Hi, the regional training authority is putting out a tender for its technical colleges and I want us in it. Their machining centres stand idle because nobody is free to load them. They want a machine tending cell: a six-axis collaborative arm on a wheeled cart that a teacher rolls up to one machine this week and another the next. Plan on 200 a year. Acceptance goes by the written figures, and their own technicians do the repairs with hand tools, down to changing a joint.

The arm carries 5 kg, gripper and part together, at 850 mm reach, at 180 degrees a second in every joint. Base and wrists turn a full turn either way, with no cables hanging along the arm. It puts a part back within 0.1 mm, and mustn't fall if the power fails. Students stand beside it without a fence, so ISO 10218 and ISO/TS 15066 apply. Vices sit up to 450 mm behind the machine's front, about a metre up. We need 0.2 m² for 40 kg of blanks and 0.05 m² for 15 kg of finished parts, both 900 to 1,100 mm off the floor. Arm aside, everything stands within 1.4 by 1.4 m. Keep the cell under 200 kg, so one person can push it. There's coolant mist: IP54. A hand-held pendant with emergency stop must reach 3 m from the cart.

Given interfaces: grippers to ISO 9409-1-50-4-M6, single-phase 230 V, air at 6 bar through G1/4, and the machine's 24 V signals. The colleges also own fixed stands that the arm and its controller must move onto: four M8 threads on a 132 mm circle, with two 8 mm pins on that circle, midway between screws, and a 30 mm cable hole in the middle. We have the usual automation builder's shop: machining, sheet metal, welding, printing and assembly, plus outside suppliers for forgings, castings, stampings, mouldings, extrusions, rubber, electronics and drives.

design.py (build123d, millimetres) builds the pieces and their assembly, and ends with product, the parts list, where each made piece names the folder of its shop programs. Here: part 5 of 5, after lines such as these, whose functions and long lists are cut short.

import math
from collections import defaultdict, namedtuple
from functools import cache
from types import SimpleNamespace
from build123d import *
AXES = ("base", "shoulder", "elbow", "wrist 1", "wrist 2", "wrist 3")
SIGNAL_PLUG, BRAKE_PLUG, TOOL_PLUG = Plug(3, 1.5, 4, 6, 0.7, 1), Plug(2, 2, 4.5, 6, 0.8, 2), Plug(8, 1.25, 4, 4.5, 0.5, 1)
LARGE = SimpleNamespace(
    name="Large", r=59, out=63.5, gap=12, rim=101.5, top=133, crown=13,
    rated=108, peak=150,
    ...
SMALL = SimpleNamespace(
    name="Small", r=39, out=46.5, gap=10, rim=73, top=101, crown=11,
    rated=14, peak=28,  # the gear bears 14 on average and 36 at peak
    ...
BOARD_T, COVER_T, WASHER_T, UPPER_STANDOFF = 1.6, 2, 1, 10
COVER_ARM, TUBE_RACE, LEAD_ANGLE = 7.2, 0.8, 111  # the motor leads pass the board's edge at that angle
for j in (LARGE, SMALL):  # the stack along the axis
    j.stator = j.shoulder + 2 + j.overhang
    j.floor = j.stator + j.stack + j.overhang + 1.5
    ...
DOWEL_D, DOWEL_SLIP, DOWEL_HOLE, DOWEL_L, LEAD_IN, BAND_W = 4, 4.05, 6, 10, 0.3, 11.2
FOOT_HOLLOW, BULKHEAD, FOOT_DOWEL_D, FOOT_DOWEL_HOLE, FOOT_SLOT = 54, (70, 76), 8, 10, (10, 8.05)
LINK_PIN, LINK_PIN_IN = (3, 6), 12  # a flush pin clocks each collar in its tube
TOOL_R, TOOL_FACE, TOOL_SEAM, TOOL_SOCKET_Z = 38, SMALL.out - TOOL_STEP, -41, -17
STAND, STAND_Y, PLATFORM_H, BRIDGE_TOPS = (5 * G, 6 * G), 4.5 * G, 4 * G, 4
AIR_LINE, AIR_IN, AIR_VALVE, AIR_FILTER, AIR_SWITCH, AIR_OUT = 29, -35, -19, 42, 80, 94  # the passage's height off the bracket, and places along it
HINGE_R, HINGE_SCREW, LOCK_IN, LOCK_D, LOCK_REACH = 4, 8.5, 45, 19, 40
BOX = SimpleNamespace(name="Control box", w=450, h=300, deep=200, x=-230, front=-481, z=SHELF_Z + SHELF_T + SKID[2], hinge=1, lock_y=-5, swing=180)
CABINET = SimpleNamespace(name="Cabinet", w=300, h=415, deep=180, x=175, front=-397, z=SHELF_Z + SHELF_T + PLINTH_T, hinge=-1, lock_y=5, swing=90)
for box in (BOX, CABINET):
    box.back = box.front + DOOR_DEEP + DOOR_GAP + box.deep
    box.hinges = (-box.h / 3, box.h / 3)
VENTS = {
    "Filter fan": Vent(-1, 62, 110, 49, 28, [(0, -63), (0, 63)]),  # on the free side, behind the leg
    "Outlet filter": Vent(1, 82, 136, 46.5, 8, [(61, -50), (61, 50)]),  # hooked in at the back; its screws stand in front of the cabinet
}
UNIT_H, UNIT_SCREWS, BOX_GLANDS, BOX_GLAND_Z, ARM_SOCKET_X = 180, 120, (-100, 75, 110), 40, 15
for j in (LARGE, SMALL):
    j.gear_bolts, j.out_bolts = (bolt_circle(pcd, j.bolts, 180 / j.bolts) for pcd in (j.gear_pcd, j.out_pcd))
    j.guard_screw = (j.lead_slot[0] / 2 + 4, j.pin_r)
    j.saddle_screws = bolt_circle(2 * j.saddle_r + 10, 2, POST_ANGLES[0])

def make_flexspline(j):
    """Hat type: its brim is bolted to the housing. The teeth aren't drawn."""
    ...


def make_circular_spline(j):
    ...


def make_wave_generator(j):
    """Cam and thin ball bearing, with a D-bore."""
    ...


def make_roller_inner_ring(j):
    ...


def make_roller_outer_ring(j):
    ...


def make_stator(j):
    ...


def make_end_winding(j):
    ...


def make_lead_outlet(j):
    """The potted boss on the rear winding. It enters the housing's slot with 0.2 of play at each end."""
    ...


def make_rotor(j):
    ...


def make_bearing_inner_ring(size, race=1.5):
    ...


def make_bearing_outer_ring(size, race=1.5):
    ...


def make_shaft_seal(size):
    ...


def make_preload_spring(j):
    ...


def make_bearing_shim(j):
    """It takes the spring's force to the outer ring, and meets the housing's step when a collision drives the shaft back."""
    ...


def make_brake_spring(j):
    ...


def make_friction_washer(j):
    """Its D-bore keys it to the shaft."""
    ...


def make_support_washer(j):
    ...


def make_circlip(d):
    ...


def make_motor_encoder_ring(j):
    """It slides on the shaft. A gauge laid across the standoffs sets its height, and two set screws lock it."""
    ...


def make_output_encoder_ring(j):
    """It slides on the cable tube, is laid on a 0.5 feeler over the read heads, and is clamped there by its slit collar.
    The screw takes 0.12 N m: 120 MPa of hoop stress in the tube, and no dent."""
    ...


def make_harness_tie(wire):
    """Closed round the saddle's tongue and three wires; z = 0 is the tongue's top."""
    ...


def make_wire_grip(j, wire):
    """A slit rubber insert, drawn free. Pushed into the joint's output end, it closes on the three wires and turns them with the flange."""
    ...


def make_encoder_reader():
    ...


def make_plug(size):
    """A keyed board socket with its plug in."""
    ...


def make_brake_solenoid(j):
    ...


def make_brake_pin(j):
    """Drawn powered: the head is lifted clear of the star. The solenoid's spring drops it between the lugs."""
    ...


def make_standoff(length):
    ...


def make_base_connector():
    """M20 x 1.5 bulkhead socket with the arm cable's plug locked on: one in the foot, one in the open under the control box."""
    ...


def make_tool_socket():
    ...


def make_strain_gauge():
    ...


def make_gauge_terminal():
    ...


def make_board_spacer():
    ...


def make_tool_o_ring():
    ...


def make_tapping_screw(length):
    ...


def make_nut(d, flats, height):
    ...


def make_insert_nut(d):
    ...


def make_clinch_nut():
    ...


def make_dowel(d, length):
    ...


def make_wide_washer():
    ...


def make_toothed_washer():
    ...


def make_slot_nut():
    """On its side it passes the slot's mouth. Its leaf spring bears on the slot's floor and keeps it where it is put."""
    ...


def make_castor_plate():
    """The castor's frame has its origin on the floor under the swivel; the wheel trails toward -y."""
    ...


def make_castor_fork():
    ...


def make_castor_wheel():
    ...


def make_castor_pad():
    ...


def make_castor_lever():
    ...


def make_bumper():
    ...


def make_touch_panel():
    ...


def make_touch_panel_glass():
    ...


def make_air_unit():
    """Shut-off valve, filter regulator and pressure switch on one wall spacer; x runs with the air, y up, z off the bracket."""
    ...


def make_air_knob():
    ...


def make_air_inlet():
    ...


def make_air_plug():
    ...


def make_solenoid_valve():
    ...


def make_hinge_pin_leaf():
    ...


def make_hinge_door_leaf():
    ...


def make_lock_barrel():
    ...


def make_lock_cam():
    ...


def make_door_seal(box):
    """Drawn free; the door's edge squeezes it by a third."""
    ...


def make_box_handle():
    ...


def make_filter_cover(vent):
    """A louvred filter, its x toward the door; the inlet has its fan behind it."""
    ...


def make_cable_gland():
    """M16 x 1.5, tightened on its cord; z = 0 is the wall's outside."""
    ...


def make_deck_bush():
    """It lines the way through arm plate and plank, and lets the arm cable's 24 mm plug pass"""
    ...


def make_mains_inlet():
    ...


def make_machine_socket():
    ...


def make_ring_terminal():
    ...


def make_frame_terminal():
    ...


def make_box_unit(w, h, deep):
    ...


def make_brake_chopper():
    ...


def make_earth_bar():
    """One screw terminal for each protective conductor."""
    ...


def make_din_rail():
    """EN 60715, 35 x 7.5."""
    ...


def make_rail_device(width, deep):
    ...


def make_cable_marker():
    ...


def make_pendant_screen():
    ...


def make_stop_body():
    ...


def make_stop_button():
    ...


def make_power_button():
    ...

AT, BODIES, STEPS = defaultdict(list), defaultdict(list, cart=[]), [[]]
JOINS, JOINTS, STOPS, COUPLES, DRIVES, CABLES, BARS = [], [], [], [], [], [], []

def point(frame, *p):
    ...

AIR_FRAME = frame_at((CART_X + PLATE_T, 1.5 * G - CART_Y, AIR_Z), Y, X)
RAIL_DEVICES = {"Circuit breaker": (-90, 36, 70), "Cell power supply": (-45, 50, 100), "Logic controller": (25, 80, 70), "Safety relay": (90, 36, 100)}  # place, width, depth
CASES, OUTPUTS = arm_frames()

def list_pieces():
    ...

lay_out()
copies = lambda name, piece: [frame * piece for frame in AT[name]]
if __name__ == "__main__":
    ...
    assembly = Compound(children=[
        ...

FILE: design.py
        *copies("Large flexspline", make_flexspline(LARGE)),  # Large flexspline
        *copies("Large circular spline", make_circular_spline(LARGE)),  # Large circular spline
        *copies("Large wave generator", make_wave_generator(LARGE)),  # Large wave generator
        *copies("Large roller inner ring", make_roller_inner_ring(LARGE)),  # Large roller inner ring
        *copies("Large roller outer ring", make_roller_outer_ring(LARGE)),  # Large roller outer ring
        *copies("Large stator", make_stator(LARGE)),  # Large stator
        *copies("Large end winding", make_end_winding(LARGE)),  # Large end winding
        *copies("Large lead outlet", make_lead_outlet(LARGE)),  # Large lead outlet
        *copies("Large rotor", make_rotor(LARGE)),  # Large rotor
        *copies("Large bearing outer ring", make_bearing_outer_ring(LARGE.bearing)),  # Large bearing outer ring
        *copies("Large bearing inner ring", make_bearing_inner_ring(LARGE.bearing)),  # Large bearing inner ring
        *copies("Large tube bearing outer ring", make_bearing_outer_ring(LARGE.tube_bearing, TUBE_RACE)),  # Large tube bearing outer ring
        *copies("Large tube bearing inner ring", make_bearing_inner_ring(LARGE.tube_bearing, TUBE_RACE)),  # Large tube bearing inner ring
        *copies("Large brake solenoid", make_brake_solenoid(LARGE)),  # Large brake solenoid
        *copies("Large brake pin", make_brake_pin(LARGE)),  # Large brake pin
        *copies("Large motor encoder ring", make_motor_encoder_ring(LARGE)),  # Large motor encoder ring
        *copies("Large output encoder ring", make_output_encoder_ring(LARGE)),  # Large output encoder ring
        *copies("Large nose seal", make_shaft_seal(LARGE.nose_seal)),  # Large nose seal
        *copies("Large plate seal", make_shaft_seal(LARGE.plate_seal)),  # Large plate seal
        *copies("Large output seal", make_shaft_seal(LARGE.output_seal)),  # Large output seal
        *copies("Large nose circlip", make_circlip(LARGE.nose)),  # Large nose circlip
        *copies("Large brake circlip", make_circlip(LARGE.bearing[0])),  # Large brake circlip
        *copies("Large preload spring", make_preload_spring(LARGE)),  # Large preload spring
        *copies("Large bearing shim", make_bearing_shim(LARGE)),  # Large bearing shim
        *copies("Large brake spring", make_brake_spring(LARGE)),  # Large brake spring
        *copies("Large friction washer", make_friction_washer(LARGE)),  # Large friction washer
        *copies("Large support washer", make_support_washer(LARGE)),  # Large support washer
        *copies("Large link plug", make_plug(LARGE.link_plug)),  # Large link plug
        *copies("Large port plug", make_plug(LARGE.link_plug)),  # Large port plug
        *copies("Large motor plug", make_plug(LARGE.motor_plug)),  # Large motor plug
        *copies("Large standoff", make_standoff(LARGE.standoff)),  # Large standoff
        *copies("Small flexspline", make_flexspline(SMALL)),  # Small flexspline
        *copies("Small circular spline", make_circular_spline(SMALL)),  # Small circular spline
        *copies("Small wave generator", make_wave_generator(SMALL)),  # Small wave generator
        *copies("Small roller inner ring", make_roller_inner_ring(SMALL)),  # Small roller inner ring
        *copies("Small roller outer ring", make_roller_outer_ring(SMALL)),  # Small roller outer ring
        *copies("Small stator", make_stator(SMALL)),  # Small stator
        *copies("Small end winding", make_end_winding(SMALL)),  # Small end winding
        *copies("Small lead outlet", make_lead_outlet(SMALL)),  # Small lead outlet
        *copies("Small rotor", make_rotor(SMALL)),  # Small rotor
        *copies("Small bearing outer ring", make_bearing_outer_ring(SMALL.bearing)),  # Small bearing outer ring
        *copies("Small bearing inner ring", make_bearing_inner_ring(SMALL.bearing)),  # Small bearing inner ring
        *copies("Small tube bearing outer ring", make_bearing_outer_ring(SMALL.tube_bearing, TUBE_RACE)),  # Small tube bearing outer ring
        *copies("Small tube bearing inner ring", make_bearing_inner_ring(SMALL.tube_bearing, TUBE_RACE)),  # Small tube bearing inner ring
        *copies("Small brake solenoid", make_brake_solenoid(SMALL)),  # Small brake solenoid
        *copies("Small brake pin", make_brake_pin(SMALL)),  # Small brake pin
        *copies("Small motor encoder ring", make_motor_encoder_ring(SMALL)),  # Small motor encoder ring
        *copies("Small output encoder ring", make_output_encoder_ring(SMALL)),  # Small output encoder ring
        *copies("Small nose seal", make_shaft_seal(SMALL.nose_seal)),  # Small nose seal
        *copies("Small plate seal", make_shaft_seal(SMALL.plate_seal)),  # Small plate seal
        *copies("Small output seal", make_shaft_seal(SMALL.output_seal)),  # Small output seal
        *copies("Small nose circlip", make_circlip(SMALL.nose)),  # Small nose circlip
        *copies("Small brake circlip", make_circlip(SMALL.bearing[0])),  # Small brake circlip
        *copies("Small preload spring", make_preload_spring(SMALL)),  # Small preload spring
        *copies("Small bearing shim", make_bearing_shim(SMALL)),  # Small bearing shim
        *copies("Small brake spring", make_brake_spring(SMALL)),  # Small brake spring
        *copies("Small friction washer", make_friction_washer(SMALL)),  # Small friction washer
        *copies("Small support washer", make_support_washer(SMALL)),  # Small support washer
        *copies("Small link plug", make_plug(SMALL.link_plug)),  # Small link plug
        *copies("Small port plug", make_plug(SMALL.link_plug)),  # Small port plug
        *copies("Small motor plug", make_plug(SMALL.motor_plug)),  # Small motor plug
        *copies("Small standoff", make_standoff(SMALL.standoff)),  # Small standoff
        *copies("Upper standoff", make_standoff(UPPER_STANDOFF)),  # Upper standoff
        *copies("Encoder reader", make_encoder_reader()),  # Encoder reader
        *copies("Brake plug", make_plug(BRAKE_PLUG)),  # Brake plug
        *copies("Signal plug", make_plug(SIGNAL_PLUG)),  # Signal plug
        *copies("Port signal plug", make_plug(SIGNAL_PLUG)),  # Port signal plug
        *copies("Base connector", make_base_connector()),  # Base connector
        *copies("Tool socket", make_tool_socket()),  # Tool socket
        *copies("Strain gauge", make_strain_gauge()),  # Strain gauge
        *copies("Gauge terminal", make_gauge_terminal()),  # Gauge terminal
        *copies("Tool plug", make_plug(TOOL_PLUG)),  # Tool plug
        *copies("Heavy harness tie", make_harness_tie(LARGE.wire)),  # Heavy harness tie
        *copies("Light harness tie", make_harness_tie(SMALL.wire)),  # Light harness tie
        *copies("Large heavy wire grip", make_wire_grip(LARGE, LARGE.wire)),  # Large heavy wire grip
        *copies("Large light wire grip", make_wire_grip(LARGE, SMALL.wire)),  # Large light wire grip
        *copies("Small light wire grip", make_wire_grip(SMALL, SMALL.wire)),  # Small light wire grip
        *copies("Link pin", make_dowel(*LINK_PIN)),  # Link pin
        *copies("Board spacer", make_board_spacer()),  # Board spacer
        *copies("Toothed washer", make_toothed_washer()),  # Toothed washer
        *copies("Earth bar", make_earth_bar()),  # Earth bar
        *copies("Brake chopper", make_brake_chopper()),  # Brake chopper

        *copies("Tool O-ring", make_tool_o_ring()),  # Tool O-ring
        *copies("Joint dowel", make_dowel(DOWEL_D, 10)),  # Joint dowel
        *copies("Foot dowel", make_dowel(FOOT_DOWEL_D, 20)),  # Foot dowel
        *copies("Skid nut", make_insert_nut(8)),  # Skid nut
        *copies("Wide washer", make_wide_washer()),  # Wide washer
        *copies("Slot nut", make_slot_nut()),  # Slot nut
        *copies("Castor plate", make_castor_plate()),  # Castor plate
        *copies("Castor fork", make_castor_fork()),  # Castor fork
        *copies("Castor wheel", make_castor_wheel()),  # Castor wheel
        *copies("Castor pad", make_castor_pad()),  # Castor pad
        *copies("Castor lever", make_castor_lever()),  # Castor lever
        *copies("Bumper", make_bumper()),  # Bumper
        *copies("Touch panel", make_touch_panel()),  # Touch panel
        *copies("Touch panel glass", make_touch_panel_glass()),  # Touch panel glass
        *copies("Air unit", make_air_unit()),  # Air unit
        *copies("Air knob", make_air_knob()),  # Air knob
        *copies("Air inlet", make_air_inlet()),  # Air inlet
        *copies("Solenoid valve", make_solenoid_valve()),  # Solenoid valve
        *copies("Air plug", make_air_plug()),  # Air plug
        *copies("Hinge pin leaf", make_hinge_pin_leaf()),  # Hinge pin leaf
        *copies("Hinge door leaf", make_hinge_door_leaf()),  # Hinge door leaf
        *copies("Lock barrel", make_lock_barrel()),  # Lock barrel
        *copies("Lock cam", make_lock_cam()),  # Lock cam
        *copies("Lock nut", make_nut(LOCK_D, 23, 4)),  # Lock nut
        *copies("Control box seal", make_door_seal(BOX)),  # Control box seal
        *copies("Cabinet seal", make_door_seal(CABINET)),  # Cabinet seal
        *copies("Box handle", make_box_handle()),  # Box handle
        *copies("Filter fan", make_filter_cover(VENTS["Filter fan"])),  # Filter fan
        *copies("Outlet filter", make_filter_cover(VENTS["Outlet filter"])),  # Outlet filter
        *copies("Cable gland", make_cable_gland()),  # Cable gland
        *copies("Gland nut", make_nut(16, 22, 5)),  # Gland nut
        *copies("Deck bush", make_deck_bush()),  # Deck bush
        *copies("Machine socket", make_machine_socket()),  # Machine socket
        *copies("Frame terminal", make_frame_terminal()),  # Frame terminal
        *copies("Contact washer", make_wide_washer()),  # Contact washer
        *copies("Arm power supply", make_box_unit(160, UNIT_H, 90)),  # Arm power supply
        *copies("Robot controller", make_box_unit(190, UNIT_H, 110)),  # Robot controller
        *copies("Mains inlet", make_mains_inlet()),  # Mains inlet
        *copies("Inlet nut", make_nut(20, 26, 5)),  # Inlet nut
        *copies("Ring terminal", make_ring_terminal()),  # Ring terminal
        *copies("Earth nut", make_insert_nut(4)),  # Earth nut
        *copies("Cable marker", make_cable_marker()),  # Cable marker
        *copies("DIN rail", make_din_rail()),  # DIN rail
        *copies("Circuit breaker", make_rail_device(*RAIL_DEVICES["Circuit breaker"][1:])),  # Circuit breaker
        *copies("Cell power supply", make_rail_device(*RAIL_DEVICES["Cell power supply"][1:])),  # Cell power supply
        *copies("Logic controller", make_rail_device(*RAIL_DEVICES["Logic controller"][1:])),  # Logic controller
        *copies("Safety relay", make_rail_device(*RAIL_DEVICES["Safety relay"][1:])),  # Safety relay
        *copies("Pendant screen", make_pendant_screen()),  # Pendant screen
        *copies("Stop body", make_stop_body()),  # Stop body
        *copies("Stop button", make_stop_button()),  # Stop button
        *copies("Stop nut", make_nut(22, 27, 4)),  # Stop nut
        *copies("Power button", make_power_button()),  # Power button
        *copies("Power button nut", make_nut(16, 19, 3)),  # Power button nut
        *copies("Sheet nut", make_insert_nut(3)),  # Sheet nut
        *copies("Clinch nut", make_clinch_nut()),  # Clinch nut
        *copies("Shell screw", make_tapping_screw(13)),  # Shell screw
    ])

    product = {
        "name": "Machine tending cobot cell",
        "yearly": 200,
        "pieces": list_pieces(),
        "bodies": BODIES,
        "joins": JOINS,
        "joints": JOINTS,
        "stops": STOPS,
        "couples": COUPLES,
        "drives": DRIVES,
        # Wrist 1 carries the full 5 kg with its centre 100 mm off the flange: 12.2 N m of the gear's average 14.
        "tools": [{"on": "Tool flange-1", "at": point(OUTPUTS[5], 0, 0, TOOL_FACE), "payload_kg": 5}],
        "rolls": {"along": [0, 1, 0], "wheels": [[f"wheel {k}", f"Castor wheel-{k}"] for k in (1, 2, 3, 4)]},
        # Mains, 230 V 10 A: inlet > circuit breaker > cell power supply, and on to the arm power supply.
        # Earth: inlet > earth bar, one terminal each for both supplies and the cabinet's stud. The frame and each door have a stud of their own, on bare metal.
        # The arm: its own stud in the control box > earth pole of the socket > 2.5 mm2 core of the arm cable > lug and toothed washer in the foot. Clamp lips and the foot's
        # screw seats are left bare, which bonds the base joint and the arm plate. 0 V is earthed at the supply, so a 48 V wire that touches metal trips the supply.
        # 48 V 12.5 A: arm power supply > the controller's two contactors > socket under the box > arm cable > foot > red and black wires from board to board.
        # The supply's limit holds for the whole chain, whose smallest plug bears 13 A. The brake chopper lies on the arm's side of the contactors: 52 V, 670 W.
        # Hold line, 48 V 0.3 A: arm power supply > 1 A fuse > the controller's two hold relays > each drive board's 12 V converter, the only supply of brake coil and gate drivers.
        # 24 V 4 A from the arm power supply: controller, fan and pendant. 24 V 5 A from the cell power supply: logic controller, safety relay, touch panel, valves.
        # Each motor: three phase leads to the bridge on its own drive board (19.5 A peak in large joints, 6 A in small ones).
        # Each brake: two leads to its board, where each of the two processors has a switch in series. The three encoder readers are soldered to it and run on its 3.3 V.
        # The white three-core wire is the RS-485 bus and the hold line. The force sensor and the tool socket each have a plug on the tool board, whose 48 V passes a fuse and a diode.
        # The emergency stop reaches the safety board on two channels through the pendant cable. Stop category 1: the motors brake the arm into the chopper; at standstill,
        # and after 0.5 s at the latest, contactors and hold relays open. No turning motor can feed the hold line, so the pins drop and the bridges go dead whatever a joint's processors do.
        # When the mains fail, the arm power supply's buffer bears both its outputs through the same stop, which its yellow signal wire starts.
        # The safety board limits tool and elbow to 250 mm/s.
        # The pressure switch and both valve coils share one cable to the logic controller. The machine's signals and stop channels come in at the machine socket.
        # Air, 6 bar: inlet > shut-off valve > filter regulator > pressure switch > lower valve > upper valve. Cables of several cores are drawn as one
        "cables": CABLES,
        "order": STEPS[0],
        "show": [{"move": dict(zip(AXES, angles)), "seconds": seconds} for angles, seconds in (
            ((-88, 25, -8, 41, 18, -180), 1.2), ((-88, 34, 8, 67, 18, -180), 0.4), ((-88, 25, -8, 41, 18, -180), 0.4),
            ((71, 7, -6, 25, 18, 120), 1.7), ((79, 52, -33, 44, 18, 190), 0.6), ((71, 7, -6, 25, 18, 120), 0.6),
            ((-13, 19, -2, 41, 18, 30), 0.7), ((-13, 29, 15, 68, 18, 30), 0.4), ((0, 0, 0, 0, 0, 0), 0.8),
        )],
        "carries": [{"on": ["Tool flange-1"], "newtons": 49}, {"on": [f"Platform top-{k + 1}" for k in range(BRIDGE_TOPS)], "newtons": 400},
                    {"on": [f"Platform top-{BRIDGE_TOPS + 1}"], "newtons": 150}],
        "spec": {
            "grams": 160000,  # the arm's 20.6 kg and an estimate for the cart with its boxes
            "volts": 230, "watts": 570,
            "ip": 54,
            "flows": [{"of": "air", "bar": 6, "bore": 5, "in": point(AIR_FRAME, AIR_IN - 13, 0, AIR_LINE), "out": point(AIR_FRAME, AIR_OUT - 3, 0, AIR_LINE), "open": {"air shut-off": 0}, "shut": {"air shut-off": 90}}],
            "mates": [["Tool flange-1", "PCD 50"], ["Foot-1", "PCD 132"]],
        },
    }
